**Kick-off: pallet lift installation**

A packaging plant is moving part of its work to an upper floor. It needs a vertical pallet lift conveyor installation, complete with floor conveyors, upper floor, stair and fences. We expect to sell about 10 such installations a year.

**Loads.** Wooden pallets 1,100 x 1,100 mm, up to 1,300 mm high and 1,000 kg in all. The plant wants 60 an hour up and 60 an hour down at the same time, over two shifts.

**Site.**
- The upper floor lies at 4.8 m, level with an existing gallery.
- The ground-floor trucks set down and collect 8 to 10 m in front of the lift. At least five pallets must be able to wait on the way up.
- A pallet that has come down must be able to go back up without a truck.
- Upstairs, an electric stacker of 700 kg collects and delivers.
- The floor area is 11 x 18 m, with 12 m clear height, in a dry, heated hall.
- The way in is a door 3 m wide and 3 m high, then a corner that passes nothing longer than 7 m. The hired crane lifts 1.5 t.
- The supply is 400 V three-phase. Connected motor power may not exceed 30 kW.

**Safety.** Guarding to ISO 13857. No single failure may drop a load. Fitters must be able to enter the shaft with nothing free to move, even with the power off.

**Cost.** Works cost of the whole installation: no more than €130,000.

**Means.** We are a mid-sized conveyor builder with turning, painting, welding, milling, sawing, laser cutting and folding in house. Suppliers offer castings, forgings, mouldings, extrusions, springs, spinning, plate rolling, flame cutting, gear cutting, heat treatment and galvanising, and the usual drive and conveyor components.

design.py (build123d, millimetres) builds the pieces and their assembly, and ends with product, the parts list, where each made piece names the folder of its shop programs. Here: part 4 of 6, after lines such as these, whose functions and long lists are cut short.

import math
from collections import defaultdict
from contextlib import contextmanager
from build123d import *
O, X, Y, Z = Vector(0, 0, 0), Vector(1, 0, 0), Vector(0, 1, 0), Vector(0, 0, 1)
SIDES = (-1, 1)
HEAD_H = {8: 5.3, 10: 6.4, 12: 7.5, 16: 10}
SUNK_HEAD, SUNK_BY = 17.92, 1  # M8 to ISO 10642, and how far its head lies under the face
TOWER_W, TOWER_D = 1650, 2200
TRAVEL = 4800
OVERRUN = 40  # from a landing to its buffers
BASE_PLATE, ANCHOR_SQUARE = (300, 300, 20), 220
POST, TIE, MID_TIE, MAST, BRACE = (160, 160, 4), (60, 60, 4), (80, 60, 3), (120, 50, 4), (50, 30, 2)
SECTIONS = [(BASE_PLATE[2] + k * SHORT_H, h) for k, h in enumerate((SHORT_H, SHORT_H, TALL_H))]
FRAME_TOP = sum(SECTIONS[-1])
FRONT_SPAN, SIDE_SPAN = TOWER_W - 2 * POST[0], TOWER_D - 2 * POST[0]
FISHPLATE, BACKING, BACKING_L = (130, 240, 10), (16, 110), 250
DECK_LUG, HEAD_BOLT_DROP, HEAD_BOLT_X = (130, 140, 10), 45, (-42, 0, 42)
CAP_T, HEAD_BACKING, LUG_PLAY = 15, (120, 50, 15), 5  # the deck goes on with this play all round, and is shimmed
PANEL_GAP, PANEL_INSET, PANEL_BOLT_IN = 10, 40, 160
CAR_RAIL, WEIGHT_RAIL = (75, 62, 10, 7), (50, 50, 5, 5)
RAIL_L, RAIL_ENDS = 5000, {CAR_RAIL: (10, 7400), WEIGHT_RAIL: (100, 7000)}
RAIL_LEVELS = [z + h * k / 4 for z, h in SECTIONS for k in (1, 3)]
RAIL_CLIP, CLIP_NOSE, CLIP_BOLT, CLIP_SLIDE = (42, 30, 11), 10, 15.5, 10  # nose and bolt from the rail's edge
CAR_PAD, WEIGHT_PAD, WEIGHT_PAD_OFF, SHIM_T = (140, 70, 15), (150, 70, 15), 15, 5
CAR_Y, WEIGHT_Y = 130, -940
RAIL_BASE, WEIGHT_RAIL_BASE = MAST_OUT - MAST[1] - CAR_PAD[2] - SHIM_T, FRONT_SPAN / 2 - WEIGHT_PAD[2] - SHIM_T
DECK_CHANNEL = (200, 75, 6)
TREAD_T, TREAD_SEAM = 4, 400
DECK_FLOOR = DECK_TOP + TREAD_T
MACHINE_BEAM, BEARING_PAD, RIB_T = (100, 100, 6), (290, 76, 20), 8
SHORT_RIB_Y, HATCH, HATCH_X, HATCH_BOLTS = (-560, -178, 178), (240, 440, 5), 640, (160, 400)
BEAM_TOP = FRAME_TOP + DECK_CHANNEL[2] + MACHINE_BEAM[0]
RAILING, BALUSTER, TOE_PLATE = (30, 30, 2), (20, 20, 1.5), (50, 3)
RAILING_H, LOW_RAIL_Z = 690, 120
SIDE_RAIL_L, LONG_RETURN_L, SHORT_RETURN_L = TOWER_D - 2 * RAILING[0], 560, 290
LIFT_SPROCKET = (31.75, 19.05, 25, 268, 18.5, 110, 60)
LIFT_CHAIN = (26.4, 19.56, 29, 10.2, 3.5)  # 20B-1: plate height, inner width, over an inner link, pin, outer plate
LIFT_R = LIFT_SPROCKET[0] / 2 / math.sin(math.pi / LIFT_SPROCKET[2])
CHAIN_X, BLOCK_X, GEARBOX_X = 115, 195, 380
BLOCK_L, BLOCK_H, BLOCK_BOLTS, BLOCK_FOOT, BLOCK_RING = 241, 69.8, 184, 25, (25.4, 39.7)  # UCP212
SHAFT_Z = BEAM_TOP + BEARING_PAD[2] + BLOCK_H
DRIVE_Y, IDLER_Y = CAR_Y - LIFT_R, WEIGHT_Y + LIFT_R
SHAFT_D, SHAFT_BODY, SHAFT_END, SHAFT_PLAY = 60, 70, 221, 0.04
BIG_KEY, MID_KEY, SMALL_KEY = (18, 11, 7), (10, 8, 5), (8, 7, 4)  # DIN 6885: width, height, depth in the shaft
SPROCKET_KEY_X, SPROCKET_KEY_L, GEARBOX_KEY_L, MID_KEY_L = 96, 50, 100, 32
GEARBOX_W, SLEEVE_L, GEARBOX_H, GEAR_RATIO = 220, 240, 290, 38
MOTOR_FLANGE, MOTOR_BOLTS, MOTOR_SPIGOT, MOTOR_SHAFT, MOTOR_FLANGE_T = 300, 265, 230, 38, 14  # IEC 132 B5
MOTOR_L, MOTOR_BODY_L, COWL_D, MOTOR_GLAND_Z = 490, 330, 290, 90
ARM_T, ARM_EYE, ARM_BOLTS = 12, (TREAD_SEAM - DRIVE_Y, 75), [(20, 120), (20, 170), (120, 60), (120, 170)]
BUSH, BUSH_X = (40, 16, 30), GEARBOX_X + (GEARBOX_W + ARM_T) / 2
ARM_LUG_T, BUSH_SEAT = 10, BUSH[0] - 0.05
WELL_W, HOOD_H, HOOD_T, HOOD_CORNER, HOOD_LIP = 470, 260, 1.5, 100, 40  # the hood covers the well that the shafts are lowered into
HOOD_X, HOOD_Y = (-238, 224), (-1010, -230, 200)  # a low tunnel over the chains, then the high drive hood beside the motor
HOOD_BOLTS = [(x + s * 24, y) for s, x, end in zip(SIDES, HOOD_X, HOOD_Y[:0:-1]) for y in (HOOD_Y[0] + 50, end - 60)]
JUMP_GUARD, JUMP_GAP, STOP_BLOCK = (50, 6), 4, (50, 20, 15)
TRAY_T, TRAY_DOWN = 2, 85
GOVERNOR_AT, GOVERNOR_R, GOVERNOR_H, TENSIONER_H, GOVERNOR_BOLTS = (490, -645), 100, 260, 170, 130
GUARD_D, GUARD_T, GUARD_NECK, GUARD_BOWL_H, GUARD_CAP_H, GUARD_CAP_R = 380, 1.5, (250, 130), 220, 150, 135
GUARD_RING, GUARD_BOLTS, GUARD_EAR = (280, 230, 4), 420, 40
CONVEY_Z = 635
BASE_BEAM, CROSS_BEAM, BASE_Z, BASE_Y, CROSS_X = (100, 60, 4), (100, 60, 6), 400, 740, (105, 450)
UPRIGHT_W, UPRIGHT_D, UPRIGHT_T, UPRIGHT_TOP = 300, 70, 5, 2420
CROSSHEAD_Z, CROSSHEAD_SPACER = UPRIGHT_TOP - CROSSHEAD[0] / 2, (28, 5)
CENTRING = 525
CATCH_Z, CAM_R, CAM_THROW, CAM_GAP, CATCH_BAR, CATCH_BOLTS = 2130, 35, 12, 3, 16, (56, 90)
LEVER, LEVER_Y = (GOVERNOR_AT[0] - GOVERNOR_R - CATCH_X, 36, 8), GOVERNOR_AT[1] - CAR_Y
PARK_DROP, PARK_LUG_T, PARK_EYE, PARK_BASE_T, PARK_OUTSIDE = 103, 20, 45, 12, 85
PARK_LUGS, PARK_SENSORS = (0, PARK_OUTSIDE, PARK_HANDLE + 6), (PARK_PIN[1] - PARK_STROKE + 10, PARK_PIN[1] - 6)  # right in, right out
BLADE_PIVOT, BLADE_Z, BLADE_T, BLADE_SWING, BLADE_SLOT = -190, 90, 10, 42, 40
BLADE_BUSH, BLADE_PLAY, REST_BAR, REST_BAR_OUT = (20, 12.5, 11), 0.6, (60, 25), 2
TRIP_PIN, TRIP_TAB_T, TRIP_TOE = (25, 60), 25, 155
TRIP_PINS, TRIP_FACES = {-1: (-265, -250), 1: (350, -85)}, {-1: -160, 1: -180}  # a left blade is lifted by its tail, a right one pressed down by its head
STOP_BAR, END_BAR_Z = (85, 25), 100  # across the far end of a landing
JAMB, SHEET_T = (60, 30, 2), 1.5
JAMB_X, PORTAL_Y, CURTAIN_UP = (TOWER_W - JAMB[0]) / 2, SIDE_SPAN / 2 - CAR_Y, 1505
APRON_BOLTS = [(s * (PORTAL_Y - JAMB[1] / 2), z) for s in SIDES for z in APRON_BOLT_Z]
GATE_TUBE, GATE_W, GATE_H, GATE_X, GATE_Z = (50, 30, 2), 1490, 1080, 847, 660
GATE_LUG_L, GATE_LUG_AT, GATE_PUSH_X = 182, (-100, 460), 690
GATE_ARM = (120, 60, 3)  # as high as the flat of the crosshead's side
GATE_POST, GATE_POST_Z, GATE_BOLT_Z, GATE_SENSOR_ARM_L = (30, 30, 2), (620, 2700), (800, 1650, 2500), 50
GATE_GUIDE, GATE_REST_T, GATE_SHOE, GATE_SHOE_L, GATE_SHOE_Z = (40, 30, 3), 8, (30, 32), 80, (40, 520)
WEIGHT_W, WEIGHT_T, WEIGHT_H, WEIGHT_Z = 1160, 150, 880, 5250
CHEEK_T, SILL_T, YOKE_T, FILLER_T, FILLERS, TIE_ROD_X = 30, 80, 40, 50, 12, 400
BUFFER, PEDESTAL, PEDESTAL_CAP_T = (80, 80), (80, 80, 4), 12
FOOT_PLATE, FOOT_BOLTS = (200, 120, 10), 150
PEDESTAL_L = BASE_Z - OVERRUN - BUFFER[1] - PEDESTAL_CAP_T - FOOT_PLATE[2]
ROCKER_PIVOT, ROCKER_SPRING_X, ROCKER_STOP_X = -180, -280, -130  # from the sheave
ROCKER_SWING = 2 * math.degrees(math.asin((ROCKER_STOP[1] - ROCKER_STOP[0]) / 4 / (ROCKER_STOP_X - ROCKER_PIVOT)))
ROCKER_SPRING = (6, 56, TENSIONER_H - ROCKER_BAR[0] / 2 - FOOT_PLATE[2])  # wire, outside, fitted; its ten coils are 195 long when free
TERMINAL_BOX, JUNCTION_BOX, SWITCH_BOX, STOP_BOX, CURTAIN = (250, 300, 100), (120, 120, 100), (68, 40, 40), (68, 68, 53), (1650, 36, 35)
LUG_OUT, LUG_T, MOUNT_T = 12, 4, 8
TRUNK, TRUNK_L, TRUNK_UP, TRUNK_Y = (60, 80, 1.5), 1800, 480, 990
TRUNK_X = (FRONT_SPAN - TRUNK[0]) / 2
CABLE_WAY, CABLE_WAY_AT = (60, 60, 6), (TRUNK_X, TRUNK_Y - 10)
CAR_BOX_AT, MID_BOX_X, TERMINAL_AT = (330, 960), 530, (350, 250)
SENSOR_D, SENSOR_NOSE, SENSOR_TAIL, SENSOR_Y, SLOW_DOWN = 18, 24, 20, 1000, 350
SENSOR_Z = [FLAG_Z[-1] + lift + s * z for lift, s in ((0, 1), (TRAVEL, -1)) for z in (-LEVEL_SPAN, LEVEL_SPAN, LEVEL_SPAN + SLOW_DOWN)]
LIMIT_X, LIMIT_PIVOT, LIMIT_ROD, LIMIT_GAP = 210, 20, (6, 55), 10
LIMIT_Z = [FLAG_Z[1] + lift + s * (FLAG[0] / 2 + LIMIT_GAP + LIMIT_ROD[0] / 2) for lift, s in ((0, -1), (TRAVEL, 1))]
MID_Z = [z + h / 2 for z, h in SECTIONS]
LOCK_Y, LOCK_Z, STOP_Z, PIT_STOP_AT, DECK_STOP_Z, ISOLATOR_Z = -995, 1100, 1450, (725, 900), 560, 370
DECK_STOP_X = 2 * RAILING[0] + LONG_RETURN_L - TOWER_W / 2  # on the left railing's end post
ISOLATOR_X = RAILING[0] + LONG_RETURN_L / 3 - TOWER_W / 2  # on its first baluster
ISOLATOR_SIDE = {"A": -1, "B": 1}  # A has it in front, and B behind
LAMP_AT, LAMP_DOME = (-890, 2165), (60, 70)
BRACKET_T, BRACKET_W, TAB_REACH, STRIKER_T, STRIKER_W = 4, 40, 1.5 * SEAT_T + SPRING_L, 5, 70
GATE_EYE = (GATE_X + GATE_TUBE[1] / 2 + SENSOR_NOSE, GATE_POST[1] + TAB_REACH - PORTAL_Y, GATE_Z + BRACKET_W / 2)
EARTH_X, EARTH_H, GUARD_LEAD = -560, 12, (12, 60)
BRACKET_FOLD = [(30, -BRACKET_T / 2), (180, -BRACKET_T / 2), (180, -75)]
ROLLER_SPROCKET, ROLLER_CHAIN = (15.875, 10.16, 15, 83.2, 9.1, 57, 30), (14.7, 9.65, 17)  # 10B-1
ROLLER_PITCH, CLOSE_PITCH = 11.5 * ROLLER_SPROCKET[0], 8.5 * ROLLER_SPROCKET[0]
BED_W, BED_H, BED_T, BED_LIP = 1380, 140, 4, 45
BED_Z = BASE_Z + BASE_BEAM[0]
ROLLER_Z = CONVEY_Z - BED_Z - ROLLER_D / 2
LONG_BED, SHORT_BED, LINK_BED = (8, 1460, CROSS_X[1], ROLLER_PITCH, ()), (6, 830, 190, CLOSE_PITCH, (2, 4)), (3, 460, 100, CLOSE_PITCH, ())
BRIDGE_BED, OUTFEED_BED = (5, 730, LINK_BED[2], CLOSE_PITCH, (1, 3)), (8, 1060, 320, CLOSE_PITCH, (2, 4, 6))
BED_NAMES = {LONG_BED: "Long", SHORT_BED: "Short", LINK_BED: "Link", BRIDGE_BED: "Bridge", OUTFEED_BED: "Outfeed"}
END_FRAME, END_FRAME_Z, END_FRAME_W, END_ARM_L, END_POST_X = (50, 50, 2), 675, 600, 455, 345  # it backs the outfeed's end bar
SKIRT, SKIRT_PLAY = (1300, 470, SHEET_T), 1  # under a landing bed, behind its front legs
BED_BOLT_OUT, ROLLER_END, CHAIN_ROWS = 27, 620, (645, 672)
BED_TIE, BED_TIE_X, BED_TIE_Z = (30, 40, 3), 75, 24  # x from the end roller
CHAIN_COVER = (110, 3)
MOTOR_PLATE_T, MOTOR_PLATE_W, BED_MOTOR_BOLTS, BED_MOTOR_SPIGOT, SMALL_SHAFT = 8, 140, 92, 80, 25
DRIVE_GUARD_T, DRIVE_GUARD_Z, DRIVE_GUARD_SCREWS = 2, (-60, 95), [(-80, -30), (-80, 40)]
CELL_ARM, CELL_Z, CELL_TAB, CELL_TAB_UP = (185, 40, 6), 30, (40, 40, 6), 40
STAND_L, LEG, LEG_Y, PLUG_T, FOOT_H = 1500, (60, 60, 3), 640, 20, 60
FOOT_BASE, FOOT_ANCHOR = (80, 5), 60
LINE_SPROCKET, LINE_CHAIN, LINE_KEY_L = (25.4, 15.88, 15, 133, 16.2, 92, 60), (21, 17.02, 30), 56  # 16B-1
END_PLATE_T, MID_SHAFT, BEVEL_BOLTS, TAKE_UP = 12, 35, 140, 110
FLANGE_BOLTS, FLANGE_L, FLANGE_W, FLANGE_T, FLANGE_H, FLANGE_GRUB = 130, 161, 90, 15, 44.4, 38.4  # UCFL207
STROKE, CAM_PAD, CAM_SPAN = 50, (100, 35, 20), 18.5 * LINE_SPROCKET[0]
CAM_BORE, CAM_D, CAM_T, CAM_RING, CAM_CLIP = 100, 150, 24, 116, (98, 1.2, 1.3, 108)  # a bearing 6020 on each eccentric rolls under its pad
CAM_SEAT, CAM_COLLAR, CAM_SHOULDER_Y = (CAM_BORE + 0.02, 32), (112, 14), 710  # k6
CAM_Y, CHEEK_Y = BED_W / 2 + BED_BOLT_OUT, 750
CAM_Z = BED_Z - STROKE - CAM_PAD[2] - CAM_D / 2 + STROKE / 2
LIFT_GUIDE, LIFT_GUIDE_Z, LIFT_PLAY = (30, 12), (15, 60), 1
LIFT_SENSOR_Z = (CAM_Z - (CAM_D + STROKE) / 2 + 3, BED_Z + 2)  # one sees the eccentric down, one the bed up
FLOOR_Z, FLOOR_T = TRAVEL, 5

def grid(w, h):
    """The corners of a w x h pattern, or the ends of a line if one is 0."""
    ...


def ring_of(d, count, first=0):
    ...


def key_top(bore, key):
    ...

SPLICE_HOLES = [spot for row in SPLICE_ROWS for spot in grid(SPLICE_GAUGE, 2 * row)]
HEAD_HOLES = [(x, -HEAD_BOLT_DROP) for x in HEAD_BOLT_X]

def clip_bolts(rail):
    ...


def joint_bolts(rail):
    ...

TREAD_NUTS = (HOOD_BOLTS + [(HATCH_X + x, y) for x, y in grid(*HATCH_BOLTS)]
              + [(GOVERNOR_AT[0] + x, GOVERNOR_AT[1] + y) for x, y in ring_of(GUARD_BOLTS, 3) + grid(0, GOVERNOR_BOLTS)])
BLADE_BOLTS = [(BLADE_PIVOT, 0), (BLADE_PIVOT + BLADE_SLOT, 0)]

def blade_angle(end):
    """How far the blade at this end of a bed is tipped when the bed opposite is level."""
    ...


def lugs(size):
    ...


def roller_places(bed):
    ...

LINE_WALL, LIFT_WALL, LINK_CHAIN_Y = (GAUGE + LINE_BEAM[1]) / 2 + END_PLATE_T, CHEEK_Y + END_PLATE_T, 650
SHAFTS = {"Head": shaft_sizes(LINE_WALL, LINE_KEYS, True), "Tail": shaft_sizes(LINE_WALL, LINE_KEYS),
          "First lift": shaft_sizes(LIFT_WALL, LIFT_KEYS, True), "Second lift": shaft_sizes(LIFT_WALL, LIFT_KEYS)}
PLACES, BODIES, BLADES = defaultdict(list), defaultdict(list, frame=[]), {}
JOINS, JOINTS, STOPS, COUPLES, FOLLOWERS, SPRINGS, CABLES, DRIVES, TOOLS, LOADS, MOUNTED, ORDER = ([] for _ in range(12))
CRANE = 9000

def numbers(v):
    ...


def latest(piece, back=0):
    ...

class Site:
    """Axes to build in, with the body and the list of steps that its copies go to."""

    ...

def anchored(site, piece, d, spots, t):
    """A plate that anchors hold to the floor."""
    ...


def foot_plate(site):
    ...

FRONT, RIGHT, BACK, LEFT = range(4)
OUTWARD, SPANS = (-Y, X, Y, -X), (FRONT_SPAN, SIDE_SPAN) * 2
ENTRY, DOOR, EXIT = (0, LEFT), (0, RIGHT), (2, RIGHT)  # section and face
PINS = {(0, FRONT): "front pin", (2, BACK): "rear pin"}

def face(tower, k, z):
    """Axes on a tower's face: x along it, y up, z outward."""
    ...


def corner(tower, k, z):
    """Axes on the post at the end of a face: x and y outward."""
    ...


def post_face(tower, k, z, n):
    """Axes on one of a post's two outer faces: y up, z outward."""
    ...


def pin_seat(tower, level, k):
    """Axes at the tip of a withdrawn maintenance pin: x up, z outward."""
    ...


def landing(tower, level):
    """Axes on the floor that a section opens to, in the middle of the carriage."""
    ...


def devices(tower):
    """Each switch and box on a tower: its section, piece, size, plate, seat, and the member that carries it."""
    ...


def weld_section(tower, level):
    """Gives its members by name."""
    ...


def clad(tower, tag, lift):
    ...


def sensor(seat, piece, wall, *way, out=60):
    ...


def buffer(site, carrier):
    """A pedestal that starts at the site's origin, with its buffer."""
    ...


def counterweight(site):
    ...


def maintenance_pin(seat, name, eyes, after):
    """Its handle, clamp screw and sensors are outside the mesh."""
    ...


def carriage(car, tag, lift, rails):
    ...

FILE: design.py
def railing(site, name, length, balusters, posts, treads):
    """A railing panel that starts at the site's origin and runs along its x."""
    low, top = [site.put(f"{name} rail", Z * z, X, Z, Y, weld=posts) for z in (LOW_RAIL_Z, RAILING_H - RAILING[0] / 2)]
    site.put(f"{name} toe plate", Z * TOE_PLATE[0] / 2, X, Z, Y, 60, weld=treads)
    for k in range(balusters):
        site.put("Baluster", (length * (k + 1) / (balusters + 1), 0, LOW_RAIL_Z + RAILING[0] / 2), come=Y, travel=60, weld=[low, top])


def weld_deck(deck, railed, isolator):
    def edge(k, **joins):
        length = (TOWER_W, TOWER_D)[k % 2]
        return face(deck, k, FRAME_TOP).put(("Front deck channel", "Side deck channel")[k % 2], (length / 2, DECK_CHANNEL[0] / 2, 0), -X, Y, Z, **joins)

    front = edge(FRONT)
    beams = [deck.put("Machine beam", (s * BLOCK_X, DECK_CHANNEL[2] - TOWER_D / 2, BEAM_TOP - MACHINE_BEAM[0] / 2), Y, Z, weld=[front]) for s in SIDES]
    back = edge(BACK, weld=beams)
    rib = deck.put("Long deck rib", (0, TREAD_SEAM + RIB_T / 2, BEAM_TOP), -Y, X, Z, weld=beams)
    ribs = {s: [deck.put("Short deck rib", (0, y + s * RIB_T / 2, BEAM_TOP), Y * -s, X * s, Z, weld=[beam]) for y in SHORT_RIB_Y] for s, beam in zip(SIDES, beams)}
    edges = [front, edge(RIGHT, weld=[front, back, rib, *ribs[1]]), back, edge(LEFT, weld=[front, back, rib, *ribs[-1]])]
    deck.put("Earth stud", (EARTH_X, TOWER_D / 2 - DECK_CHANNEL[2], FRAME_TOP + TIE[0] / 2), -Y, weld=[back])
    for k in range(4):
        for n, carrier in zip((X, Y), (edges[k], edges[(k + 1) % 4])):
            seat = post_face(deck, k, FRAME_TOP, n)
            seat.put("Deck lug", Z * LUG_PLAY, weld=[seat.put("Deck lug packer", Y * DECK_LUG[1] / 4, weld=[carrier])])
    deck.put("Drip tray", Z * (BEAM_TOP - TRAY_DOWN), X, Y, Z, weld=beams)
    buffers = []
    for s, beam in zip(SIDES, beams):
        for t, y in zip(SIDES, (DRIVE_Y, IDLER_Y)):
            pad = deck.put("Bearing pad", (s * BLOCK_X, y, BEAM_TOP), Z, Y, weld=[beam])
            deck.put("Bearing stop block", (s * BLOCK_X, y + t * (BLOCK_L + STOP_BLOCK[1]) / 2, BEAM_TOP + BEARING_PAD[2]), weld=[pad])
        z = UPRIGHT_TOP + TRAVEL + OVERRUN + BUFFER[1] + PEDESTAL_CAP_T + PEDESTAL_L
        buffers.append((deck.at((s * (BLOCK_X - (MACHINE_BEAM[1] + PEDESTAL[0]) / 2), CAR_Y + 100, z), -Z), beam))
    floor = deck.at(Z * DECK_FLOOR)
    treads = {t: floor.put(name, -Z * TREAD_T, weld=[rib, *under, edges[RIGHT], edges[LEFT]])
              for t, name, under in ((-1, "Front tread", [front, *ribs[1], *ribs[-1]]), (1, "Rear tread", [back]))}
    for s in SIDES:
        deck.put("Torque lug", (BUSH_X + s * (BUSH[2] + ARM_LUG_T) / 2 - ARM_LUG_T / 2, TREAD_SEAM, SHAFT_Z + ARM_EYE[1]), X, Y, Z, weld=treads.values())
    x, y, half = (TOWER_W - RAILING[0]) / 2, (TOWER_D - RAILING[0]) / 2, RAILING[0] / 2
    for s in railed:
        name, length, balusters = ("Long return", LONG_RETURN_L, 2) if s < 0 else ("Short return", SHORT_RETURN_L, 1)
        corners = [floor.put("Railing post", (s * x, t * y, 0), weld=[treads[t]]) for t in SIDES]
        railing(floor.at((s * x, s * (y - half), 0), Z, Y * -s), "Side", SIDE_RAIL_L, 5, corners, treads.values())
        for t, post in zip(SIDES, corners):
            end = floor.put("Railing post", (s * (x - length - 2 * half), t * y, 0), weld=[treads[t]])
            railing(floor.at((s * (x - half), t * y, 0), Z, X * -s), name, length, balusters, [post, end], [treads[t]])
            if s < 0 < t:  # at the head of the ladder
                plated_device(floor.at((DECK_STOP_X, y, DECK_STOP_Z), X, Z), "Stop box", STOP_BOX, "Switch plate", end)
            if s < 0 and t == isolator:
                seat = floor.at((ISOLATOR_X, t * (y - BALUSTER[0] / 2), ISOLATOR_Z), Y * -t, Z)
                plated_device(seat, "Isolator", JUNCTION_BOX, "Isolator plate", latest("Baluster", 1))
    buffers = [buffer(*seat) for seat in buffers]
    floor.rivet_nuts([(x, y, 0) for x, y in TREAD_NUTS], Z, treads[-1])
    floor.put("Deck grommet", (*CABLE_WAY_AT, -TREAD_T), snap=[treads[1]])
    return buffers


def key(shaft, piece, d, size, z):
    shaft.put(piece, (d / 2 - size[2], 0, z), X, Z)


def sprocket(shaft, piece, size, z, hub, come):
    """A sprocket with its hub toward hub (1 or -1); gives it, and the place of its set screw."""
    return shaft.put(piece, Z * z, Z * hub, X, come), z + hub * size[6] / 2


def set_screw(shaft, d, length, tip, z):
    shaft.put(f"Set screw M{d}x{length}", (tip + length, 0, z), X, travel=40)


def hoist_shaft(tower, name, y, driven):
    axis = tower.at((0, y, SHAFT_Z), X, Z)
    with axis.joint(name, "hinge").aside("hoist shaft", X, 1200) as shaft:
        spindle = shaft.put("Drive shaft" if driven else "Idler shaft")
        fixed = shaft.on("frame")
        for s in SIDES:
            key(shaft, "Key 18x50", SHAFT_D, BIG_KEY, s * SPROCKET_KEY_X)
            _, z = sprocket(shaft, "Lift sprocket", LIFT_SPROCKET, s * CHAIN_X, -s, Z * s)
            set_screw(shaft, 10, 20, key_top(SHAFT_D, BIG_KEY), z)
            shaft.step([fixed.at(Z * (s * BLOCK_X), Z * s, Y * -s).copy("Pillow block"), shaft.at(Z * (s * BLOCK_X), Z * s, X).copy("Pillow block ring")], Z * s)
            set_screw(shaft, 10, 8, (SHAFT_D - SHAFT_PLAY) / 2, s * (BLOCK_X - 30))
        if driven:
            shaft.put("Gearbox spacer", Z * (BLOCK_X + BLOCK_RING[0]))
            key(shaft, "Key 18x100", SHAFT_D, BIG_KEY, GEARBOX_X)
            box = fixed.at(Z * GEARBOX_X, X, Z)
            rotor = box.at(Z * GEARBOX_H).joint(name.replace("shaft", "rotor"), "hinge").body
            gears = shaft.step([box.copy("Gearbox housing"), box.on(rotor).copy("Gearbox input"), box.on(name).copy("Gearbox output")])
            COUPLES.append({"follows": rotor, "drive": name, "ratio": GEAR_RATIO, "between": gears[1:], "unit": True})
            shaft.put("Circlip 60", Z * (GEARBOX_X + SLEEVE_L / 2), snap=[spindle])
            side = box.at(X * GEARBOX_W / 2, X, Y)
            arm = side.put("Torque arm")
            side.pattern("Bolt M12x30", ARM_BOLTS, ARM_T)
            side.put("Torque bush", (*ARM_EYE, ARM_T / 2), press=[arm])
    feet = tower.at((0, y, SHAFT_Z - BLOCK_H + BLOCK_FOOT))
    feet.pattern("Washer M16", grid(2 * BLOCK_X, BLOCK_BOLTS), 0)
    feet.pattern("Bolt M16x45", grid(2 * BLOCK_X, BLOCK_BOLTS), 3)


def machinery(tower, tag):
    hoist_shaft(tower, f"idler {tag}", IDLER_Y, False)
    hoist_shaft(tower, f"hoist shaft {tag}", DRIVE_Y, True)
    tower.step([tower.at((s * CHAIN_X, (IDLER_Y + DRIVE_Y) / 2, SHAFT_Z), X, Y).copy("Lift chain") for s in SIDES], "threaded")
    eye = tower.at((BUSH_X, TREAD_SEAM, SHAFT_Z + ARM_EYE[1]), X)
    eye.put("Bolt M16x70", Z * (BUSH[2] / 2 + ARM_LUG_T), travel=100)
    eye.put("Nut M16", -Z * (BUSH[2] / 2 + ARM_LUG_T), -Z)
    motor = tower.at((GEARBOX_X, DRIVE_Y, SHAFT_Z + GEARBOX_H))
    rotor, tail = motor.on(f"hoist rotor {tag}"), Z * MOTOR_BODY_L
    parts = motor.step([motor.copy("Hoist motor stator"), rotor.copy("Hoist motor rotor"), *(motor.at(Z * z).copy("Hoist motor bearing") for z in (22, MOTOR_BODY_L - 40)),
                        motor.at(tail).copy("Hoist brake"), rotor.at(tail).copy("Hoist brake disc"), motor.at(tail + Z * 66).copy("Hoist encoder")])
    motor.pattern("Bolt M12x30", ring_of(MOTOR_BOLTS, 4, 45), MOTOR_FLANGE_T)
    motor.put("Hoist motor cowl")
    pull = 36.2 * GEAR_RATIO * 0.95 / (LIFT_R / 1000)  # the motor's rated torque, at the chains
    DRIVES.append({"joint": f"hoist {tag}", "by": parts[:2], "rated": round(pull, -2), "peak": round(1.6 * pull, -2), "speed": 500, "brake": True})
    floor = tower.at(Z * DECK_FLOOR)
    with floor.aside("hood", [Z * 70, -X * 30, Z * 900]) as bench:  # it comes off with the motor in place
        tunnel = bench.put("Hood top", O, -Y, X)
        bench.put("Hood front", Y * HOOD_Y[0], -Y, X, weld=[tunnel])
        shoulder = bench.put("Drive hood", O, -Y, X, Y, 600, weld=[bench.put("Drive hood front", Y * HOOD_Y[1], -Y, X, Y, weld=[tunnel])])
        bench.put("Drive hood back", Y * (HOOD_Y[2] + HOOD_T), -Y, X, Y, weld=[shoulder])
        bench.put("Hood right side", X * (HOOD_X[1] - HOOD_T / 2), X, Y, weld=[shoulder])
        for s, y, walls in zip(SIDES, (IDLER_Y, DRIVE_Y), (tunnel, shoulder)):
            for angle in (25, 70):
                out = Vector(0, s * math.cos(math.radians(angle)), math.sin(math.radians(angle)))
                spot = Vector(HOOD_X[0] + HOOD_T / 2, y, SHAFT_Z - DECK_FLOOR) + out * (LIFT_R + (LIFT_CHAIN[0] + JUMP_GUARD[1]) / 2 + JUMP_GAP)
                bench.put("Chain jump guard", spot, X, out.cross(X), -Z, weld=[walls])
    floor.pattern("Bolt M8x20", HOOD_BOLTS, HOOD_T)
    floor.put("Gearbox hatch", X * HATCH_X, come=[X * 20, Z * 900])
    floor.at(X * HATCH_X).pattern("Bolt M8x20", grid(*HATCH_BOLTS), HATCH[2])
    seat = floor.at((*GOVERNOR_AT, 0))
    seat.step([seat.copy("Governor"), seat.at(Z * GOVERNOR_H, Y).joint(f"governor {tag}", "hinge").copy("Governor sheave")])
    seat.pattern("Bolt M8x25", grid(0, GOVERNOR_BOLTS), FOOT_PLATE[2])
    with seat.aside("governor guard", travel=900) as bench:
        foot = bench.put("Governor guard ring")
        shell = bench.put("Governor guard shell", Z * GUARD_RING[2], weld=[foot])
        neck = GUARD_RING[2] + GUARD_NECK[1] + GUARD_T
        bowl = bench.put("Governor guard bowl", Z * neck, weld=[shell])
        bench.put("Governor guard cap", Z * (neck + GUARD_BOWL_H + GUARD_CAP_H), -Z, come=Z, weld=[bowl])
        bench.put("Guard grommet", (0, GUARD_NECK[0] / 2 - GUARD_T, GUARD_RING[2] + GUARD_LEAD[1]), Y, snap=[shell])
    seat.pattern("Bolt M8x20", ring_of(GUARD_BOLTS, 3), GUARD_RING[2])


def reeve(tower, tag, lift, car_ends, weight_ends):
    """The way of the two lift chains and of the governor rope, and what they turn."""
    hoist, weight = f"hoist {tag}", f"counterweight {tag}"
    for s, car_end, weight_end in zip(SIDES, car_ends, weight_ends):
        run = tower.at((s * CHAIN_X, 0, SHAFT_Z))
        CABLES.append({"d": LIFT_CHAIN[0], "finish": "blackened steel", "through": [
            [hoist, car_end, numbers(Z)], run.knot(Y * CAR_Y, Z), run.on(f"hoist shaft {tag}").knot((0, DRIVE_Y, LIFT_R), -Y),
            run.on(f"idler {tag}").knot((0, IDLER_Y, LIFT_R), -Y), run.knot(Y * WEIGHT_Y, -Z), [weight, weight_end, numbers(-Z)]]})
    rope, r, top = tower.at((*GOVERNOR_AT, 0)), GOVERNOR_R, DECK_FLOOR + GOVERNOR_H
    CABLES.append({"d": 6, "finish": "steel", "through": [
        rope.on(f"catch {tag}").knot((-r, 0, lift + CATCH_Z + LEVER[1] / 2), Z), rope.on(hoist).knot((-r, 0, lift + UPRIGHT_TOP), Z),
        rope.knot((-r, 0, top), Z), rope.on(f"governor {tag}").knot((0, 0, top + r), X),
        rope.knot((r, 0, top), -Z), rope.knot((r, 0, TENSIONER_H), -Z), rope.on(f"tensioner {tag}").knot((0, 0, TENSIONER_H - r), -X),
        rope.knot((-r, 0, TENSIONER_H), Z), rope.on(f"catch {tag}").knot((-r, 0, lift + CATCH_Z - LEVER[1] / 2), Z)]})
    for name, radius in (("hoist shaft", LIFT_R), ("idler", LIFT_R), ("governor", r), ("tensioner", r)):
        COUPLES.append({"follows": f"{name} {tag}", "drive": hoist, "ratio": math.degrees(1 / radius), "cable": True})
    COUPLES.append({"follows": weight, "drive": hoist, "ratio": -1, "cable": True})


def trunk(tower, slot, d, *corners):
    """A cable that enters its place in the trunking at the height of its last corner, and runs down to the terminal box."""
    x, y, foot = TRUNK_X + (slot % 3 - 1) * 18, TRUNK_Y + (slot // 3 - 1.5) * 18, TERMINAL_AT[1] + 80 - 50 * (slot % 3)
    last = Vector(corners[-1])
    turn = (x, last.Y, last.Z) if abs(last.Y - TRUNK_Y) > TRUNK[1] / 2 else (last.X, y, last.Z)
    tower.lead(d, *corners, turn, (x, y, last.Z), (x, y, foot), (TERMINAL_AT[0] + TERMINAL_BOX[1] / 2, y, foot))


def pit(tower, slot, d, *corners, start=None):
    """A cable that goes on from its last corner over the pit's floor to the front of the terminal box."""
    last, x, y, z = Vector(corners[-1]), TERMINAL_AT[0] - 130 + 20 * slot, 700 - 14 * slot, TERMINAL_AT[1] - 70
    tower.lead(d, *corners, (last.X, y, last.Z), (x, y, last.Z), (x, y, z), (x, TOWER_D / 2 - TIE[1] - MOUNT_T - TERMINAL_BOX[2], z), start=start)


def wire_deck(tower, side):
    flange, run, edge = SHAFT_Z + GEARBOX_H, DECK_FLOOR + 25, RAILING[0] + 20 - TOWER_W / 2
    gland = (DRIVE_Y + 190, flange + MOTOR_GLAND_Z)
    x, y, z = GEARBOX_X - 35, side * (TOWER_D / 2 - RAILING[0] - 50), DECK_FLOOR + ISOLATOR_Z - JUNCTION_BOX[0] / 2
    tower.lead(14, (x, *gland), (x, gland[0], run), (x, 330, run), (edge + 20, 330, run), (edge + 20, y - side * 20, run),
               (ISOLATOR_X + 30, y - side * 20, run), (ISOLATOR_X + 30, y - side * 20, z))  # motor, by way of its isolator
    x = TRUNK_X - 18
    trunk(tower, 0, 14, (ISOLATOR_X - 30, y, z), (ISOLATOR_X - 30, y, run), (edge, y, run), (edge, 560, run), (x, 560, run), (x, 700, run), (x, 830, run + 50))
    x = GEARBOX_X + 35
    trunk(tower, 1, 9, (x, *gland), (x, gland[0], run), (x, 535, run))  # brake
    z = flange + MOTOR_BODY_L + 86
    trunk(tower, 2, 8, (GEARBOX_X, DRIVE_Y + 45, z), (GEARBOX_X, 245, z), (GEARBOX_X, 245, run), (GEARBOX_X, 510, run))  # encoder
    z = DECK_FLOOR + GUARD_RING[2] + GUARD_LEAD[1]
    trunk(tower, 8, 7, (GOVERNOR_AT[0], GOVERNOR_AT[1] + 50, z), (GOVERNOR_AT[0], GOVERNOR_AT[1] + 260, z))
    x, y = DECK_STOP_X + MOUNT_T + 20, (TOWER_D - RAILING[0]) / 2
    trunk(tower, 7, 6, (x, y, DECK_FLOOR + DECK_STOP_Z - STOP_BOX[0] / 2), (x, y, run + 15), (x, 585, run + 15))


def wire_sensors(tower):
    """Down the mast and along the sill to the terminal box, or along the upper mid tie to its box."""
    back, entry = TOWER_D / 2 - TIE[1] - 3, MID_BOX_X - JUNCTION_BOX[1] / 2

    def to_box(z, *corners):
        tower.lead(5, *corners, (corners[-1][0], back, z), (entry - 40, back, z), (entry - 40, back - 25, z), (entry, back - 25, z))

    x = -BRACKET_FOLD[1][0] - BRACKET_T / 2 - SENSOR_TAIL + 8
    plugs = [(x, SENSOR_Y, z - 30) for z in SENSOR_Z] + [(LIMIT_X, SENSOR_Y + 17, z - SWITCH_BOX[1] / 2) for z in LIMIT_Z]
    for k, (x, y, z) in enumerate(sorted(plugs, key=lambda p: p[2])):
        drop, sill = math.copysign(CAR_PAD[0] / 2 + 10 + 6 * (k % 4), x), SECTIONS[0][0] + TIE[0] - 4 - 6 * k
        way = [(x, y, z), (x, y, z - 50), (x, back, z - 50), (drop, back, z - 50)]
        if z < TRAVEL:
            x = TERMINAL_AT[0] - 130 + 16 * k
            tower.lead(5, *way, (drop, back, sill), (x, back, sill), (x, back - 20, TERMINAL_AT[1] - TERMINAL_BOX[0] / 2))
        else:
            to_box(MID_Z[2] - 54 + 6 * k, *way)
    y, z = TRUNK_Y + 9, MID_Z[2] + JUNCTION_BOX[0] / 2
    trunk(tower, 6, 10, (MID_BOX_X - 30, y, z), (MID_BOX_X - 30, y, SECTIONS[2][0] + TRUNK_UP + TRUNK_L + 60))
    for level, side in PINS:
        seat, y, gap = pin_seat(tower, level, side), PARK_EYE + BRACKET_T + SENSOR_TAIL - 8, PARK_EYE + 5
        for k, z in enumerate(PARK_SENSORS):
            x = -80 - 10 * k
            way = [tuple(tower.plane.to_local_coords(Vector(seat.point(p)))) for p in ((-30, y, z), (x, y, z), (x, gap, z - 50), (x, gap, -3))]
            if level:
                to_box(MID_Z[level] + 6 * k, *way)
            else:
                post, tie = FRONT_SPAN / 2 - 12 + 6 * k, MID_Z[level] + 6 * k
                pit(tower, 12 + k, 5, *way, (way[-1][0], -back, tie), (post, -back, tie), (post, -back, SECTIONS[0][0] + TIE[0] + 8))


def wire(tower, tag, lift):
    wire_deck(tower, ISOLATOR_SIDE[tag])
    wire_sensors(tower)
    for opening in (ENTRY, EXIT):
        wire_opening(tower, *opening)
    half, y, back = JUNCTION_BOX[0] / 2, TRUNK_Y - 9, TOWER_D / 2 - TIE[1] - 3
    trunk(tower, 5, 14, (MID_BOX_X - 20, y, MID_Z[1] + half), (MID_BOX_X - 20, y, SECTIONS[2][0] - 40))  # to the carriage
    car, y, radius = tower.on(f"hoist {tag}"), CAR_Y + BASE_Y + 83, (MID_BOX_X - CAR_BOX_AT[0]) / 2
    end, bend = lift + CAR_BOX_AT[1] - half, CAR_BOX_AT[1] - half - 150 + lift / 2
    loop = tower if lift else car
    CABLES.append({"d": 36, "finish": "black plastic", "through": [  # cable chain
        tower.knot((MID_BOX_X, y, MID_Z[1] - half), -Z), loop.knot((MID_BOX_X, y, bend), -Z), loop.knot((MID_BOX_X - radius, y, bend - radius), -X),
        loop.knot((CAR_BOX_AT[0], y, bend), Z), car.knot((CAR_BOX_AT[0], y, end), Z)]})
    x, z = TERMINAL_AT[0] - 60, SECTIONS[0][0] + TIE[0] / 2  # earth: to the frame, and across each bolted joint
    tower.lead(6, (EARTH_X + 10, back - 1, z), (x, back - 1, z), (x, back - 20, TERMINAL_AT[1] - TERMINAL_BOX[0] / 2))
    for (z0, h), depth in zip(SECTIONS, (TIE[1], TIE[1], DECK_CHANNEL[2])):
        low, high = (z0 + h + s * TIE[0] / 2 for s in SIDES)
        tower.at((EARTH_X, TOWER_D / 2 - EARTH_H - HEAD_H[8], 0)).lead(6, (0, -TIE[1], low), (0, -90, low), (0, -90, high), (0, -depth, high))
    sill, y = SECTIONS[0][0] + TIE[0] + 8, (PANEL_GAP - SIDE_SPAN) / 2
    for k, height in enumerate((LOCK_Z, STOP_Z)):
        x, z, inside = TOWER_W / 2 + MOUNT_T + 20, height - SWITCH_BOX[0] / 2, TOWER_W / 2 - 30 - 10 * k
        pit(tower, 10 + k, 6, (x, LOCK_Y, z), (x, LOCK_Y, z - 60), (x, y, z - 60), (inside, y, z - 60), (inside, y, sill))
    (x, z), y = PIT_STOP_AT, MOUNT_T + 20 - SIDE_SPAN / 2
    pit(tower, 0, 6, (x, y, z - STOP_BOX[0] / 2), (x, y, sill))


def fit_device(seat, piece, size):
    seat.step([seat.copy(piece)] + ([seat.at(Z * size[2]).copy("Stop button")] if piece == "Stop box" else []), travel=100)
    if piece == "Light curtain":
        for screw, lug in zip(("Cap screw M6", "Washer screw M6"), lugs(size)):
            seat.pattern(screw, [lug], LUG_T)
    else:
        seat.pattern("Cap screw M6", lugs(size), LUG_T)


def plated_device(seat, piece, size, carrier, member):
    """A device on a plate that is welded to member; gives the plate."""
    name = seat.put(carrier, travel=100, weld=[member])
    fit_device(seat.at(Z * MOUNT_T), piece, size)
    return name


def guide_rail(seat, name, rail, bolt):
    """Two lengths with their back on the seat's origin and their blade along its x; gives both."""
    joint, pads = seat.at(Z * (RAIL_ENDS[rail][0] + RAIL_L)), [seat.at(Z * z, X, Y) for z in RAIL_LEVELS]
    for pad in pads:
        pad.put(f"{name} rail shim", -Z * SHIM_T, travel=100)
    joint.put(f"{name} rail fishplate", O, -X, Y, X, 100)
    lengths = [joint.put(piece, travel=CRANE) for piece in (f"{name} rail", f"Upper {name.lower()} rail")]
    joint.at(O, X, Y).pattern(bolt, joint_bolts(rail), rail[3])
    for pad, z in zip(pads, RAIL_LEVELS):
        for s, (x, _) in zip(SIDES, clip_bolts(rail)):
            pad.put(f"{name} rail clip", X * x, Z, X * s, travel=100, clamp=[lengths[z > RAIL_L]])
        pad.pattern("Bolt M10x30", clip_bolts(rail), RAIL_CLIP[2])
    return lengths


def rope_tensioner(site, tag):
    """The rope holds its arm in the middle of the take-up, against the spring."""
    arm = site.at((ROCKER_PIVOT, 0, TENSIONER_H)).joint(f"take-up {tag}", "hinge", Y, range=[-ROCKER_SWING, ROCKER_SWING], holds_by="load").at(-X * ROCKER_PIVOT)
    foot, head = (Vector(ROCKER_SPRING_X, 0, FOOT_PLATE[2] + z) for z in (0, ROCKER_SPRING[2]))
    stand, lever, spring, _ = site.step([site.copy("Rope tensioner"), arm.copy("Tensioner arm"), site.at(foot).copy("Tensioner spring"),
                                         arm.at(O, Y).joint(f"tensioner {tag}", "hinge").copy("Tensioner sheave")])
    MOUNTED.extend([stand, *site.at(X * ROCKER_PIVOT).pattern("Anchor M12", grid(0, GOVERNOR_BOLTS), FOOT_PLATE[2])])
    SPRINGS.append({"copy": spring, "from": [site.body, site.point(foot)], "to": [arm.body, site.point(head)]})
    STOPS.extend({"joint": arm.body, "at": s * ROCKER_SWING, "between": [lever, stand]} for s in SIDES)

def lift_tower(tower, tag, lift, railed):
    """Gives what the landing gate meets: the buffer that lifts it, and the tie over it."""
    members = []
    for level, (z0, h) in enumerate(SECTIONS):
        with tower.aside("tower section") as bench:
            members.append(weld_section(bench, level))
        for k in range(4):
            if level == 0:
                MOUNTED.extend([corner(tower, k, z0).put("Anchor M20", (x, y, 0), travel=120) for x, y in grid(ANCHOR_SQUARE, ANCHOR_SQUARE)])
            for n in (X, Y):
                if level > 0:
                    post_face(tower, k, z0, n).pattern("Bolt M16x35", [(x, y) for x, y in SPLICE_HOLES if y > 0], FISHPLATE[2])
                if level < 2:  # these bolts stay slack, and both plates float on them, until the next section stands
                    splice = post_face(tower, k, z0 + h, n)
                    splice.put("Splice backing", (0, -FISHPLATE[1] / 2, -POST[2] - BACKING[0] / 2), Y, Z)
                    splice.put("Fishplate", travel=100)
                    splice.pattern("Bolt M16x35", [(x, y) for x, y in SPLICE_HOLES if y < 0], FISHPLATE[2])
    rails = {}
    for s in SIDES:
        guide_rail(tower.at((s * WEIGHT_RAIL_BASE, WEIGHT_Y, 0), Z, X * -s), "Weight", WEIGHT_RAIL, "Bolt M8x16")
        foot_plate(tower.at(Y * (CAR_Y + s * (RAIL_BASE + 10 - FOOT_PLATE[1] / 2))))
        rails[s] = guide_rail(tower.at(Y * (CAR_Y + s * RAIL_BASE), Z, Y * -s), "Carriage", CAR_RAIL, "Bolt M12x20")[lift > 0]
    buffers = []
    for x, y in ((CROSS_X[0], CAR_Y), (TIE_ROD_X - 100, WEIGHT_Y)):
        for s in SIDES:
            foot = tower.at((s * x, y, 0))
            buffers.append(buffer(foot.at(Z * FOOT_PLATE[2]), foot_plate(foot)))
    rope_tensioner(tower.at((*GOVERNOR_AT, 0)), tag)
    levers = []
    for level, piece, size, _, seat, _ in devices(tower):
        seat = seat.at(Z * MOUNT_T)
        fit_device(seat, piece, size)
        if piece == "Limit switch":
            levers.append(seat.at((-LIMIT_PIVOT, 0, size[2])).joint(f"{'upper' if level else 'lower'} limit {tag}", "hinge", -Z if level else Z, range=[0, 70]))
    for z in SENSOR_Z:
        sensor(tower.at((-BRACKET_FOLD[1][0] - BRACKET_T / 2, SENSOR_Y, z), -X, -Z), "Proximity sensor", BRACKET_T, Y * 500, -X * CRANE)
    ends = [-lift - OVERRUN, TRAVEL - lift + OVERRUN]
    weight = tower.at((0, WEIGHT_Y, WEIGHT_Z - lift)).joint(f"counterweight {tag}", "slide", range=[-ends[1], -ends[0]])
    with weight.aside("counterweight", travel=CRANE) as bench:
        _, weight_ends = counterweight(bench)
    car = tower.at((0, CAR_Y, lift + CONVEY_Z)).joint(f"hoist {tag}", "slide", range=ends).at(-Z * CONVEY_Z)
    with car.aside("carriage", travel=CRANE) as bench:
        plank, crosshead, flag, pusher, car_ends = carriage(bench, tag, lift, rails)
    for lever in levers:
        FOLLOWERS.append({"joint": lever.body, "between": [lever.put("Limit switch lever", come=[Z * 20, X * 200, Z * 500, X * 1500]), flag], "toward": -1})
    with tower.aside("top deck", travel=900) as bench:
        top_buffers = weld_deck(bench, railed, ISOLATOR_SIDE[tag])
    for k in range(4):
        for n in (X, Y):
            seat = post_face(tower, k, FRAME_TOP, n)
            seat.put("Deck lug shim", -Y * HEAD_BOLT_DROP, come=[-Y * 60, Z * 100])
            seat.pattern("Flange bolt M12x35", HEAD_HOLES, LUG_PLAY + DECK_LUG[2])
    STOPS.append({"joint": car.body, "at": ends[0], "between": [plank, buffers[0]]})
    STOPS.append({"joint": car.body, "at": ends[1], "between": [crosshead, top_buffers[0]]})
    machinery(tower, tag)
    reeve(tower, tag, lift, car_ends, weight_ends)
    wire(tower, tag, lift)
    clad(tower, tag, lift)
    for (level, k), name in PINS.items():
        maintenance_pin(pin_seat(tower, level, k), f"{name} {tag}", members[level]["pin lugs"], {car.body: TRAVEL - lift})
    return pusher, members[EXIT[0]]["head", EXIT[1]]


def gate_guide(site, side):
    """A channel on its post, with the rest that it gives; the front one carries the sensor that sees the gate shut."""
    back = PORTAL_Y - GATE_POST[1]
    foot = site.at((TOWER_W / 2, side * (back + GATE_POST[1] / 2), 0))
    with site.aside("gate guide", [Y * (side * 35), X * 400] if side < 0 else X) as bench:
        post = bench.put("Gate post", ((TOWER_W + GATE_POST[0]) / 2, side * (back + GATE_POST[1] / 2), GATE_POST_Z[0]))
        seat = bench.at((GATE_X, side * back, GATE_Z), Z, X * -side)
        rest = seat.put("Gate rest", (0, GATE_GUIDE[1] / 2, -GATE_REST_T), come=Y, weld=[post, seat.put("Gate guide", come=Y, weld=[post])])
        if side < 0:
            arm = bench.put("Gate sensor arm", (TOWER_W / 2 + GATE_POST[0], -back - GATE_POST[1] / 2, GATE_EYE[2]), X, weld=[post])
            eye = bench.at(GATE_EYE, X, -Y)
            eye.put("Sensor tab", weld=[arm])
            sensor(eye.at(Z * BRACKET_T), "Proximity sensor", BRACKET_T)
    foot.fasten("Cap screw M8", [(GATE_POST[2], 0, z) for z in GATE_BOLT_Z], X)
    return rest


def landing_gate(site, tag, lift, pusher, head):
    """It is set into the rear guide, and the front guide is pushed over its shoes."""
    rest, under = gate_guide(site, 1), GATE_Z + GATE_LUG_AT[1] - GATE_TUBE[0] / 2
    raised = max(0, lift - TRAVEL + CROSSHEAD_Z + GATE_ARM[0] / 2 + PEDESTAL_CAP_T + BUFFER[1] - under)
    ends = [-raised, FRAME_TOP - TIE[0] - FLOOR_Z - GATE_TUBE[0] - under - raised]
    with site.at((GATE_X, 0, GATE_Z + raised)).joint(f"gate {tag}", "slide", range=ends).aside("gate", [-Y * 35, X * 600]) as gate:
        half, t = GATE_W / 2, GATE_TUBE[0]
        stiles = [gate.put("Gate stile", Y * (t / 2 - half), Z, -Y)]
        rails = [gate.put("Gate rail", (0, t - half, z), Y, Z, X, weld=stiles) for z in (t / 2, GATE_LUG_AT[1], GATE_H - t / 2)]
        stiles.append(gate.put("Gate stile", Y * (half - t / 2), Z, Y, X, weld=rails))
        lug = gate.put("Gate lug", (-GATE_TUBE[1] / 2, *GATE_LUG_AT), -X, Z, weld=rails[1:2])
        gate.put("Gate mesh", (GATE_TUBE[1] / 2, 0, GATE_H / 2), X, weld=rails)
        for s, stile in zip(SIDES, stiles):
            edge = gate.at(Y * (s * half), Z, Y * s)
            edge.rivet_nuts([Z * z for z in GATE_SHOE_Z], X, stile)
            shoes = [edge.put("Gate shoe", (GATE_SHOE[0] / 2, 0, z - GATE_SHOE_L / 2), come=X) for z in GATE_SHOE_Z]
            edge.fasten("Countersunk screw M8", [(GATE_SHOE[0] - SUNK_BY, 0, z) for z in GATE_SHOE_Z], X)
    gate_guide(site, -1)
    STOPS.extend({"joint": gate.body, "at": at, "between": pair} for at, pair in zip(ends, ([shoes[0], rest], [lug, head])))
    FOLLOWERS.append({"joint": gate.body, "between": [lug, pusher], "toward": -1})


def apron(tower, level, k, side=1):
    """The lower one slides in under its conveyor, from the side that is free."""
    front = landing(tower, level).at(OUTWARD[k] * TOWER_W / 2, OUTWARD[k], Z.cross(OUTWARD[k]))
    front.put("Landing apron" if level else "Apron", come=Z if level else [Z * 5, X * (side * 2 * PORTAL_Y)])
    front.pattern("Bolt M8x16", APRON_BOLTS, SHEET_T)


def past_jamb(tower, slot, d, *corners):
    """A cable that goes on from the upper sill, between the carriage and the rear jamb, into the trunking."""
    _, y, z = corners[-1]
    x = (LONG_BED[1] + TOWER_W) / 4 - JAMB[0] / 2
    trunk(tower, slot, d, *corners, (x, y, z), (x, SIDE_SPAN / 2 - 15, z))


def wire_opening(tower, level, k):
    """The lamp plugs into the curtain's sender, and the sender into the receiver, whose lead goes on."""
    out, floor = OUTWARD[k].X, SECTIONS[level][0] - BASE_PLATE[2]
    x, sill = out * JAMB_X, SECTIONS[level][0] + TIE[0] + 8
    front, rear = (CAR_Y + s * (PORTAL_Y - JAMB[1] - MOUNT_T - 14) for s in SIDES)
    foot, top = (floor + CURTAIN_UP + s * CURTAIN[0] / 2 for s in SIDES)
    y, z, inside = CAR_Y + LAMP_AT[0], floor + LAMP_AT[1] - SWITCH_BOX[0] / 2, out * (TOWER_W / 2 + 8)
    tower.lead(5, (x + out * 10, y, z), (x + out * 10, y, foot - 110), (inside, y + 50, foot - 110), (inside, front, foot - 110),
               (x + out * 10, front, foot - 60), (x + out * 10, front, foot))
    tower.lead(6, (x, front, foot), (x, front, sill - 4), (x + out * 10, rear, sill - 4), (x + out * 10, rear, foot))
    if not level:
        return pit(tower, 1, 8, (x, rear, foot), (x, rear, sill + 4))
    past_jamb(tower, 9, 8, (x, rear, foot), (x, rear, sill + 150), (x, rear - 100, sill + 50))
    x, y, z = GATE_EYE[0] + BRACKET_T + SENSOR_TAIL - 8, CAR_Y + GATE_EYE[1] - 30, floor + GATE_EYE[2]
    past_jamb(tower, 10, 5, (x, y, z), (x, front, z), (x, front, sill), (JAMB_X - 15, front, sill), (JAMB_X - 15, rear - 150, sill))  # gate
    x = TOWER_W / 2 + MOUNT_T + 20
    past_jamb(tower, 11, 6, (x, -LOCK_Y, floor + STOP_Z - STOP_BOX[0] / 2), (x, -LOCK_Y, sill + 8), (x, rear - 60, sill + 8))  # stop button


def chain_loop(site, piece, a, b, axis, follower, driver):
    """A loop between two sprockets at a and b; follower and driver are (joint, copy)."""
    a, b = Vector(a), Vector(b)
    loop = site.at((a + b) / 2, axis, b - a).copy(piece)
    COUPLES.append({"follows": follower[0], "drive": driver[0], "ratio": 1, "between": [follower[1], driver[1]], "belt": loop})
    return loop


def cell_seat(site, bed, side):
    """Under the pallet's runner, in the last gap but one between the rollers."""
    return site.at((roller_places(bed)[-2] - bed[3] / 2, side * CENTRING, CELL_Z), -Z, -Y)


def end_frame(site, end_bar):
    """A flat frame of two arms and a cross bar; the end bar's back is at the site's origin."""
    arms = [site.put("End stop arm", Y * (s * END_FRAME_W / 2), -X, Z, Z, weld=[end_bar]) for s in SIDES]
    site.put("End stop bar", (-END_POST_X, (END_FRAME[1] - END_FRAME_W) / 2, 0), Y, Z, Z, weld=arms)


def weld_bed(site, bed, cells, barred=0):
    """barred is the end (1 or -1) that a bar closes."""
    size, first = BED_NAMES[bed], roller_places(bed)[0]
    frames = [site.put(f"{size} bed frame", -Y * BED_W / 2, -X, -Y)]
    ties = [site.put("Bed tie", (-s * (first + BED_TIE_X), -BED_W / 2, BED_TIE_Z), Y, Z, weld=frames) for s in SIDES]
    site.put("Motor plate", (first, ROLLER_END, ROLLER_Z - ROLLER_PITCH), -Y, X, -Z, weld=ties[:1])
    frames.append(site.put(f"{size} bed frame", Y * BED_W / 2, X, Y, Y, weld=ties))
    for s in cells:
        cell_seat(site, bed, s).put("Photocell arm", -Z * CELL_ARM[2], Z, X * -s, -Z, weld=[frames[s > 0]])
    if barred:
        end_bar = site.put("Outfeed end bar" if bed == OUTFEED_BED else "Landing end bar", (barred * bed[1] / 2, 0, END_BAR_Z + STOP_BAR[0] / 2), X * barred, Y, Z, weld=frames)
        if bed == OUTFEED_BED:
            end_frame(site.at((-bed[1] / 2 - STOP_BAR[1], 0, END_FRAME_Z - BED_Z)), end_bar)
    return frames


def blade_rest(site, bed, frames, end):
    """The bar across one end (1 or -1) of a bed; gives its inner face, and the tab that works the blade opposite."""
    seat = site.at((end * (bed[1] / 2 + REST_BAR_OUT), 0, BLADE_Z), X * -end, Y * -end)
    rest = seat.put("Blade rest bar", come=Y, weld=frames)
    tab = seat.put("Trip tab", (-BLADE_PIVOT - TRIP_PINS[-end][0], 0, -TRIP_TAB_T), come=-Z, weld=[rest])
    return seat.at(Z * REST_BAR[1]), tab


def pallet_stop(name, wall, tab, end, tripped):
    """The blade on the inner face of a rest bar."""
    angle, play = blade_angle(end) * tripped, (BLADE_BUSH[2] - BLADE_T) / 2
    bushes = wall.pattern("Landing stop bush", BLADE_BOLTS, 0)
    pivot = wall.at((BLADE_PIVOT, 0, play), Z, X.rotate(Axis.Z, -angle))
    blade = pivot.joint(f"{name} {'left' if end < 0 else 'right'} stop", "hinge", -Z, range=[-angle, BLADE_SWING - angle])
    with blade.aside("stop blade", [Z * 70, Y * 500]) as bench:
        leaf = bench.put("Landing stop blade")
        pin = bench.put("Trip pin", (*TRIP_PINS[end], -play - REST_BAR[1] - TRIP_TAB_T), weld=[leaf])
    wall.pattern("Flange bolt M12x35", BLADE_BOLTS, BLADE_BUSH[2])
    STOPS.extend({"joint": blade.body, "at": at - angle, "between": [leaf, bushes[1]]} for at in (0, BLADE_SWING))
    BLADES[name, end] = blade.body, pin, tab


def pair_stops(left, right):
    """Where these two beds meet, each one's tab opens the other's blade."""
    pair = BLADES[left, 1], BLADES[right, -1]
    for (joint, pin, _), (_, _, tab) in zip(pair, pair[::-1]):
        FOLLOWERS.append({"joint": joint, "between": [pin, tab], "toward": -1})


def roller_bed(site, bed, name, frames, cells, stops=()):
    """A driven roller conveyor on the site's plane; gives its rollers and the gland of its motor."""
    places = roller_places(bed)
    site.rivet_nuts([(s * bed[2], CAM_Y, BED_H) for s in SIDES], Z, frames[1])
    seat = site.at((places[0], ROLLER_END - MOTOR_PLATE_T, ROLLER_Z - ROLLER_PITCH), Y, -X)
    gland = Vector(seat.point((-45, -95, -210)))
    for s in cells:
        eye = cell_seat(site, bed, s)
        sensor(eye, "Photocell", CELL_ARM[2])
        a, b = (site.plane.to_local_coords(p) for p in (Vector(eye.point((30, 0, SENSOR_TAIL - 8))), gland))
        x, y, z = places[0] + BED_TIE_X + 3, b.Y + s * 25, BED_TIE_Z - BED_TIE[0] / 2 - 3  # along the frame, and under the tie
        side = y if s > 0 else 3 - BED_W / 2
        site.lead(5, a, (a.X, side, a.Z), (x + 70, side, a.Z), (x + 40, side, z), (x, side, z), (x, y, z), (x, y, b.Z), (b.X, y, b.Z))
    shaft = seat.joint(name, "hinge")
    motor = seat.step([seat.copy("Bed motor"), shaft.copy("Bed motor shaft")], [-Z * 70, -Y * 300])
    seat.pattern("Bolt M8x20", grid(BED_MOTOR_BOLTS, BED_MOTOR_BOLTS), MOTOR_PLATE_T)
    DRIVES.append({"joint": name, "by": motor, "rated": 118, "peak": 190, "speed": 258, "brake": True})
    wheel, z = sprocket(shaft, "Roller sprocket", ROLLER_SPROCKET, CHAIN_ROWS[0] - ROLLER_END + MOTOR_PLATE_T, 1, Z)
    set_screw(shaft, 6, 12, key_top(SMALL_SHAFT, SMALL_KEY), z)
    for stop in stops:
        pallet_stop(name, *stop)
    before, spot, rollers, loops = (name, wheel), (places[0], ROLLER_Z - ROLLER_PITCH), [], []
    for k, x in enumerate(places):
        axle = site.at((x, 0, ROLLER_Z), Y)
        shell = axle.joint(f"{name} roller {k + 1}", "hinge")
        rollers.append(site.step([shell.copy("Flanged roller" if k in bed[4] else "Roller"), axle.copy("Roller axle")])[0])
        row, this = CHAIN_ROWS[k % 2], (shell.body, rollers[-1])
        loops.append(chain_loop(site, "Short roller chain" if k and bed[3] == CLOSE_PITCH else "Roller chain", (spot[0], row, spot[1]), (x, row, ROLLER_Z), Y, this, before))
        before, spot = this, (x, ROLLER_Z)
    for s in SIDES:
        site.fasten("Bolt M12x20", [(x, s * (BED_W / 2 + BED_T), ROLLER_Z) for x in places], Y * s)
    site.step(loops, "opened")
    guard = site.at((places[0], ROLLER_END, ROLLER_Z - ROLLER_PITCH))
    guard.put("Drive chain guard", come=-Z)
    guard.fasten("Cap screw M6", [(x, DRIVE_GUARD_T, z) for x, z in DRIVE_GUARD_SCREWS], Y)
    cover = site.at((0, CAM_Y, BED_H))
    cover.put(f"{BED_NAMES[bed]} chain cover")
    cover.pattern("Bolt M8x20", grid(2 * bed[2], 0), CHAIN_COVER[1])
    return rollers, gland


def bolted_bed(site, bed, name, cells=(-1,), stops=(), barred=0, feet=SIDES):
    """A roller bed with rivet nuts in its underside. Each of stops is (end, tripped)."""
    frames = weld_bed(site, bed, cells, barred)
    for t, frame in zip(SIDES, frames):
        site.rivet_nuts([(s * bed[2], t * CAM_Y, 0) for s in feet], -Z, frame)
    return roller_bed(site, bed, name, frames, cells, [(*blade_rest(site, bed, frames, end), end, tripped) for end, tripped in stops])


def stand(site, beam, length, depth, spread, piece="Levelling foot"):
    """A beam along y on two legs with levelling feet; gives the beam, and each foot with the place of its anchor."""
    top = site.put(beam, (0, -length / 2, BASE_Z + depth / 2), Y, Z)
    feet = []
    for s in SIDES:
        foot = site.at(Y * (s * spread), Z, Y * -s)
        leg = foot.put("Leg", Z * (FOOT_H + PLUG_T), come=-Z, weld=[top])
        foot.put("Leg plug", Z * FOOT_H, come=-Z, weld=[leg])
        feet.append((foot.put(piece, come=-Z), foot.at(X * FOOT_ANCHOR).plane))
    return top, feet


def anchor_feet(feet):
    for _, plane in feet:
        MOUNTED.extend(Site(plane).pattern("Anchor M10", [(0, 0)], FOOT_BASE[1]))


def standing_bed(site, bed, name, come, floor=None, **fittings):
    """Once it is level, its feet are anchored to the slab, or welded to the floor plate over a joist."""
    feet, legs, places = [], [], (-1, 0, 1) if floor else SIDES
    with site.aside("landing conveyor", come) as bench:
        _, gland = bolted_bed(bench.at(Z * BED_Z), bed, name, feet=places, **fittings)
        for s in places:
            if bed in (LINK_BED, BRIDGE_BED):
                seat, beam, length, spread = bench.at(Y * (s * CAM_Y), Z, Y), "Link stand beam", LINK_BED[1], (LINK_BED[1] - LEG[0]) / 2
            else:
                seat, beam, length, spread = bench.at(X * (s * bed[2])), "Bed stand beam", STAND_L, LEG_Y
            with seat.aside("stand", -Z) as jig:
                feet += stand(jig, beam, length, BASE_BEAM[0], spread, "Mezzanine foot" if floor else "Levelling foot")[1]
            legs.append(latest("Leg", 1))
        bench.fasten("Cap screw M8", [(s * bed[2], t * CAM_Y, BED_Z - BASE_BEAM[2]) for s in places for t in SIDES], -Z)
        if floor:
            bench.put("Landing skirt", (0, LEG[0] / 2 - LEG_Y + SKIRT[2], BED_Z), -Y, X, [Y * 30, -Z * BED_Z], weld=legs)
    if floor:
        JOINS.extend([foot, floor(numbers(plane.origin)), "weld"] for foot, plane in feet)
    else:
        anchor_feet(feet)
    return gland


def flange_bearing(seat, shaft, bolt="Flange bolt M12x30"):
    """A bearing on the wall at seat, whose x lies along the bolts; shaft has its x toward the grub screw."""
    seat.step([seat.copy("Flange bearing"), shaft.copy("Flange bearing ring")], travel=100)
    seat.pattern(bolt, grid(FLANGE_BOLTS, 0), FLANGE_T)
    set_screw(shaft, 8, 8, (MID_SHAFT - SHAFT_PLAY) / 2, FLANGE_GRUB)


def bevel_motor(seat, shaft, piece, **rating):
    """Gives the gland of its terminal box."""
    parts = seat.step([seat.copy(piece), shaft.copy(f"{piece} sleeve")], travel=200)
    seat.pattern("Bolt M12x30", grid(BEVEL_BOLTS, BEVEL_BOLTS), FLANGE_T)
    DRIVES.append({"joint": shaft.body, "by": parts, "brake": True, **rating})
    return Vector(seat.point((210, 0, 185)))


def push_shaft(shaft, name, come):
    """A shaft with its keys, pushed through the wheels that are held between its walls."""
    start, end, seats = SHAFTS[name]
    with shaft.aside("keyed shaft", come, end - start) as bench:
        bench.put(f"{name} shaft")
        for z, length in seats:
            key(bench, f"Key 10x{length}", MID_SHAFT, MID_KEY, z)


def eccentric(site, name, come):
    """An eccentric with its bearing; gives the outer ring."""
    with site.aside("eccentric", come) as bench:
        body, seat = bench.put("Lift eccentric"), bench.at(X * STROKE / 2)
        inner, outer = seat.step([seat.copy("Cam bearing inner ring"), seat.at(Z * CAM_T / 2).joint(name, "hinge").at(-Z * CAM_T / 2).copy("Cam bearing outer ring")])
        JOINS.append([inner, body, "press"])
        seat.put("Circlip 100", Z * CAM_T, travel=15, snap=[body])
    return outer


def transfer(site, name, raised=0):
    """A roller bed that two eccentric shafts raise between the strands of a chain line; gives its motors' glands."""
    cheeks = []
    for s in SIDES:
        sole = anchored(site.at(Y * (s * (CHEEK_Y - 45)), Z, X * -s), "Transfer sole", 12, grid(CAM_SPAN, 0), FOOT_PLATE[2])
        cheeks.append(site.put("Transfer cheek", Y * (s * CHEEK_Y), Y * s, X * -s, Z, weld=[sole]))
    for s in SIDES:
        site.put("Transfer tie", (s * (CAM_SPAN / 2 + 55), -CHEEK_Y, 100), Y, Z, X * s, weld=cheeks)
    eyes = [site.at((CAM_SPAN / 2, -LIFT_WALL, z), -Y, -X) for z in LIFT_SENSOR_Z]
    sensor(eyes[0], "Proximity sensor", END_PLATE_T)
    wheels, cams, top = [], [], key_top(MID_SHAFT, MID_KEY)
    for s, joint in zip(SIDES, (f"{name} eccentric", f"{name} second eccentric")):
        axis = site.at((s * CAM_SPAN / 2, 0, CAM_Z), -Y, Z)
        up = X if raised else -X
        shaft = axis.joint(joint, "hinge").at(O, Z, up)
        cams += [eccentric(shaft.at(Z * (t * CAM_SHOULDER_Y), Z * t, X), f"{joint} {end} ring", up) for t, end in zip(SIDES, ("rear", "front"))]
        # The shafts' distance ends in half a pitch, so the second sprocket is keyed half a tooth on, and all four eccentrics rise together.
        wheel, z = sprocket(shaft, "Line sprocket" if s < 0 else "Timing sprocket", LINE_SPROCKET, LINK_CHAIN_Y, -1, up)
        wheels.append((joint, wheel))
        push_shaft(shaft, "First lift" if s < 0 else "Second lift", Z)
        set_screw(shaft, 8, 16, top, z)
        for t in SIDES:
            set_screw(shaft.at(O, Z, -X), 8, 16, (MID_SHAFT - SHAFT_PLAY) / 2, t * (CAM_SHOULDER_Y - CAM_COLLAR[1] / 2))
            seat, end = axis.at(Z * (t * LIFT_WALL), Z * t, -Y), shaft.at(Z * (t * LIFT_WALL), Z * t, X)
            if s < 0 < t:
                lift_gland = bevel_motor(seat, end, "Lift motor", rated=480, peak=770, speed=60)
            else:
                flange_bearing(seat, end)
    sensor(eyes[1], "Proximity sensor", END_PLATE_T)
    for s, eye in zip(SIDES, eyes):
        a, b = (site.plane.to_local_coords(p) for p in (Vector(eye.point((30, 0, SENSOR_TAIL - 8))), lift_gland))
        site.lead(5, a, (b.X, a.Y, a.Z), (b.X, b.Y + 15, a.Z), (b.X, b.Y + 15, b.Z + s * 45))
    site.step([chain_loop(site, "Link chain", *[(s * CAM_SPAN / 2, -LINK_CHAIN_Y, CAM_Z) for s in SIDES], Y, wheels[1], wheels[0])], "opened")
    with site.at(Z * (BED_Z - STROKE + raised)).joint(f"{name} lift", "slide", range=[-raised, STROKE - raised], lifts_off=True).aside("lifting bed", travel=600) as bed:
        frames, pads = weld_bed(bed, SHORT_BED, SIDES), []
        for t, frame in zip(SIDES, frames):
            for s in SIDES:
                pads.append(bed.put("Lift pad", (s * CAM_SPAN / 2, t * CAM_Y, 0), -Z, weld=[frame]))
            for z in LIFT_GUIDE_Z:
                bed.put("Lift guide", (0, t * (BED_W / 2 + BED_T), z), Z, Y * t, Y * t, weld=[frame])
        _, gland = roller_bed(bed, SHORT_BED, name, frames, SIDES)
    FOLLOWERS.append({"joint": bed.body, "between": [pads[0], cams[1]], "toward": -1})
    return [(gland, X, bed.body), (lift_gland, -Y, None)]
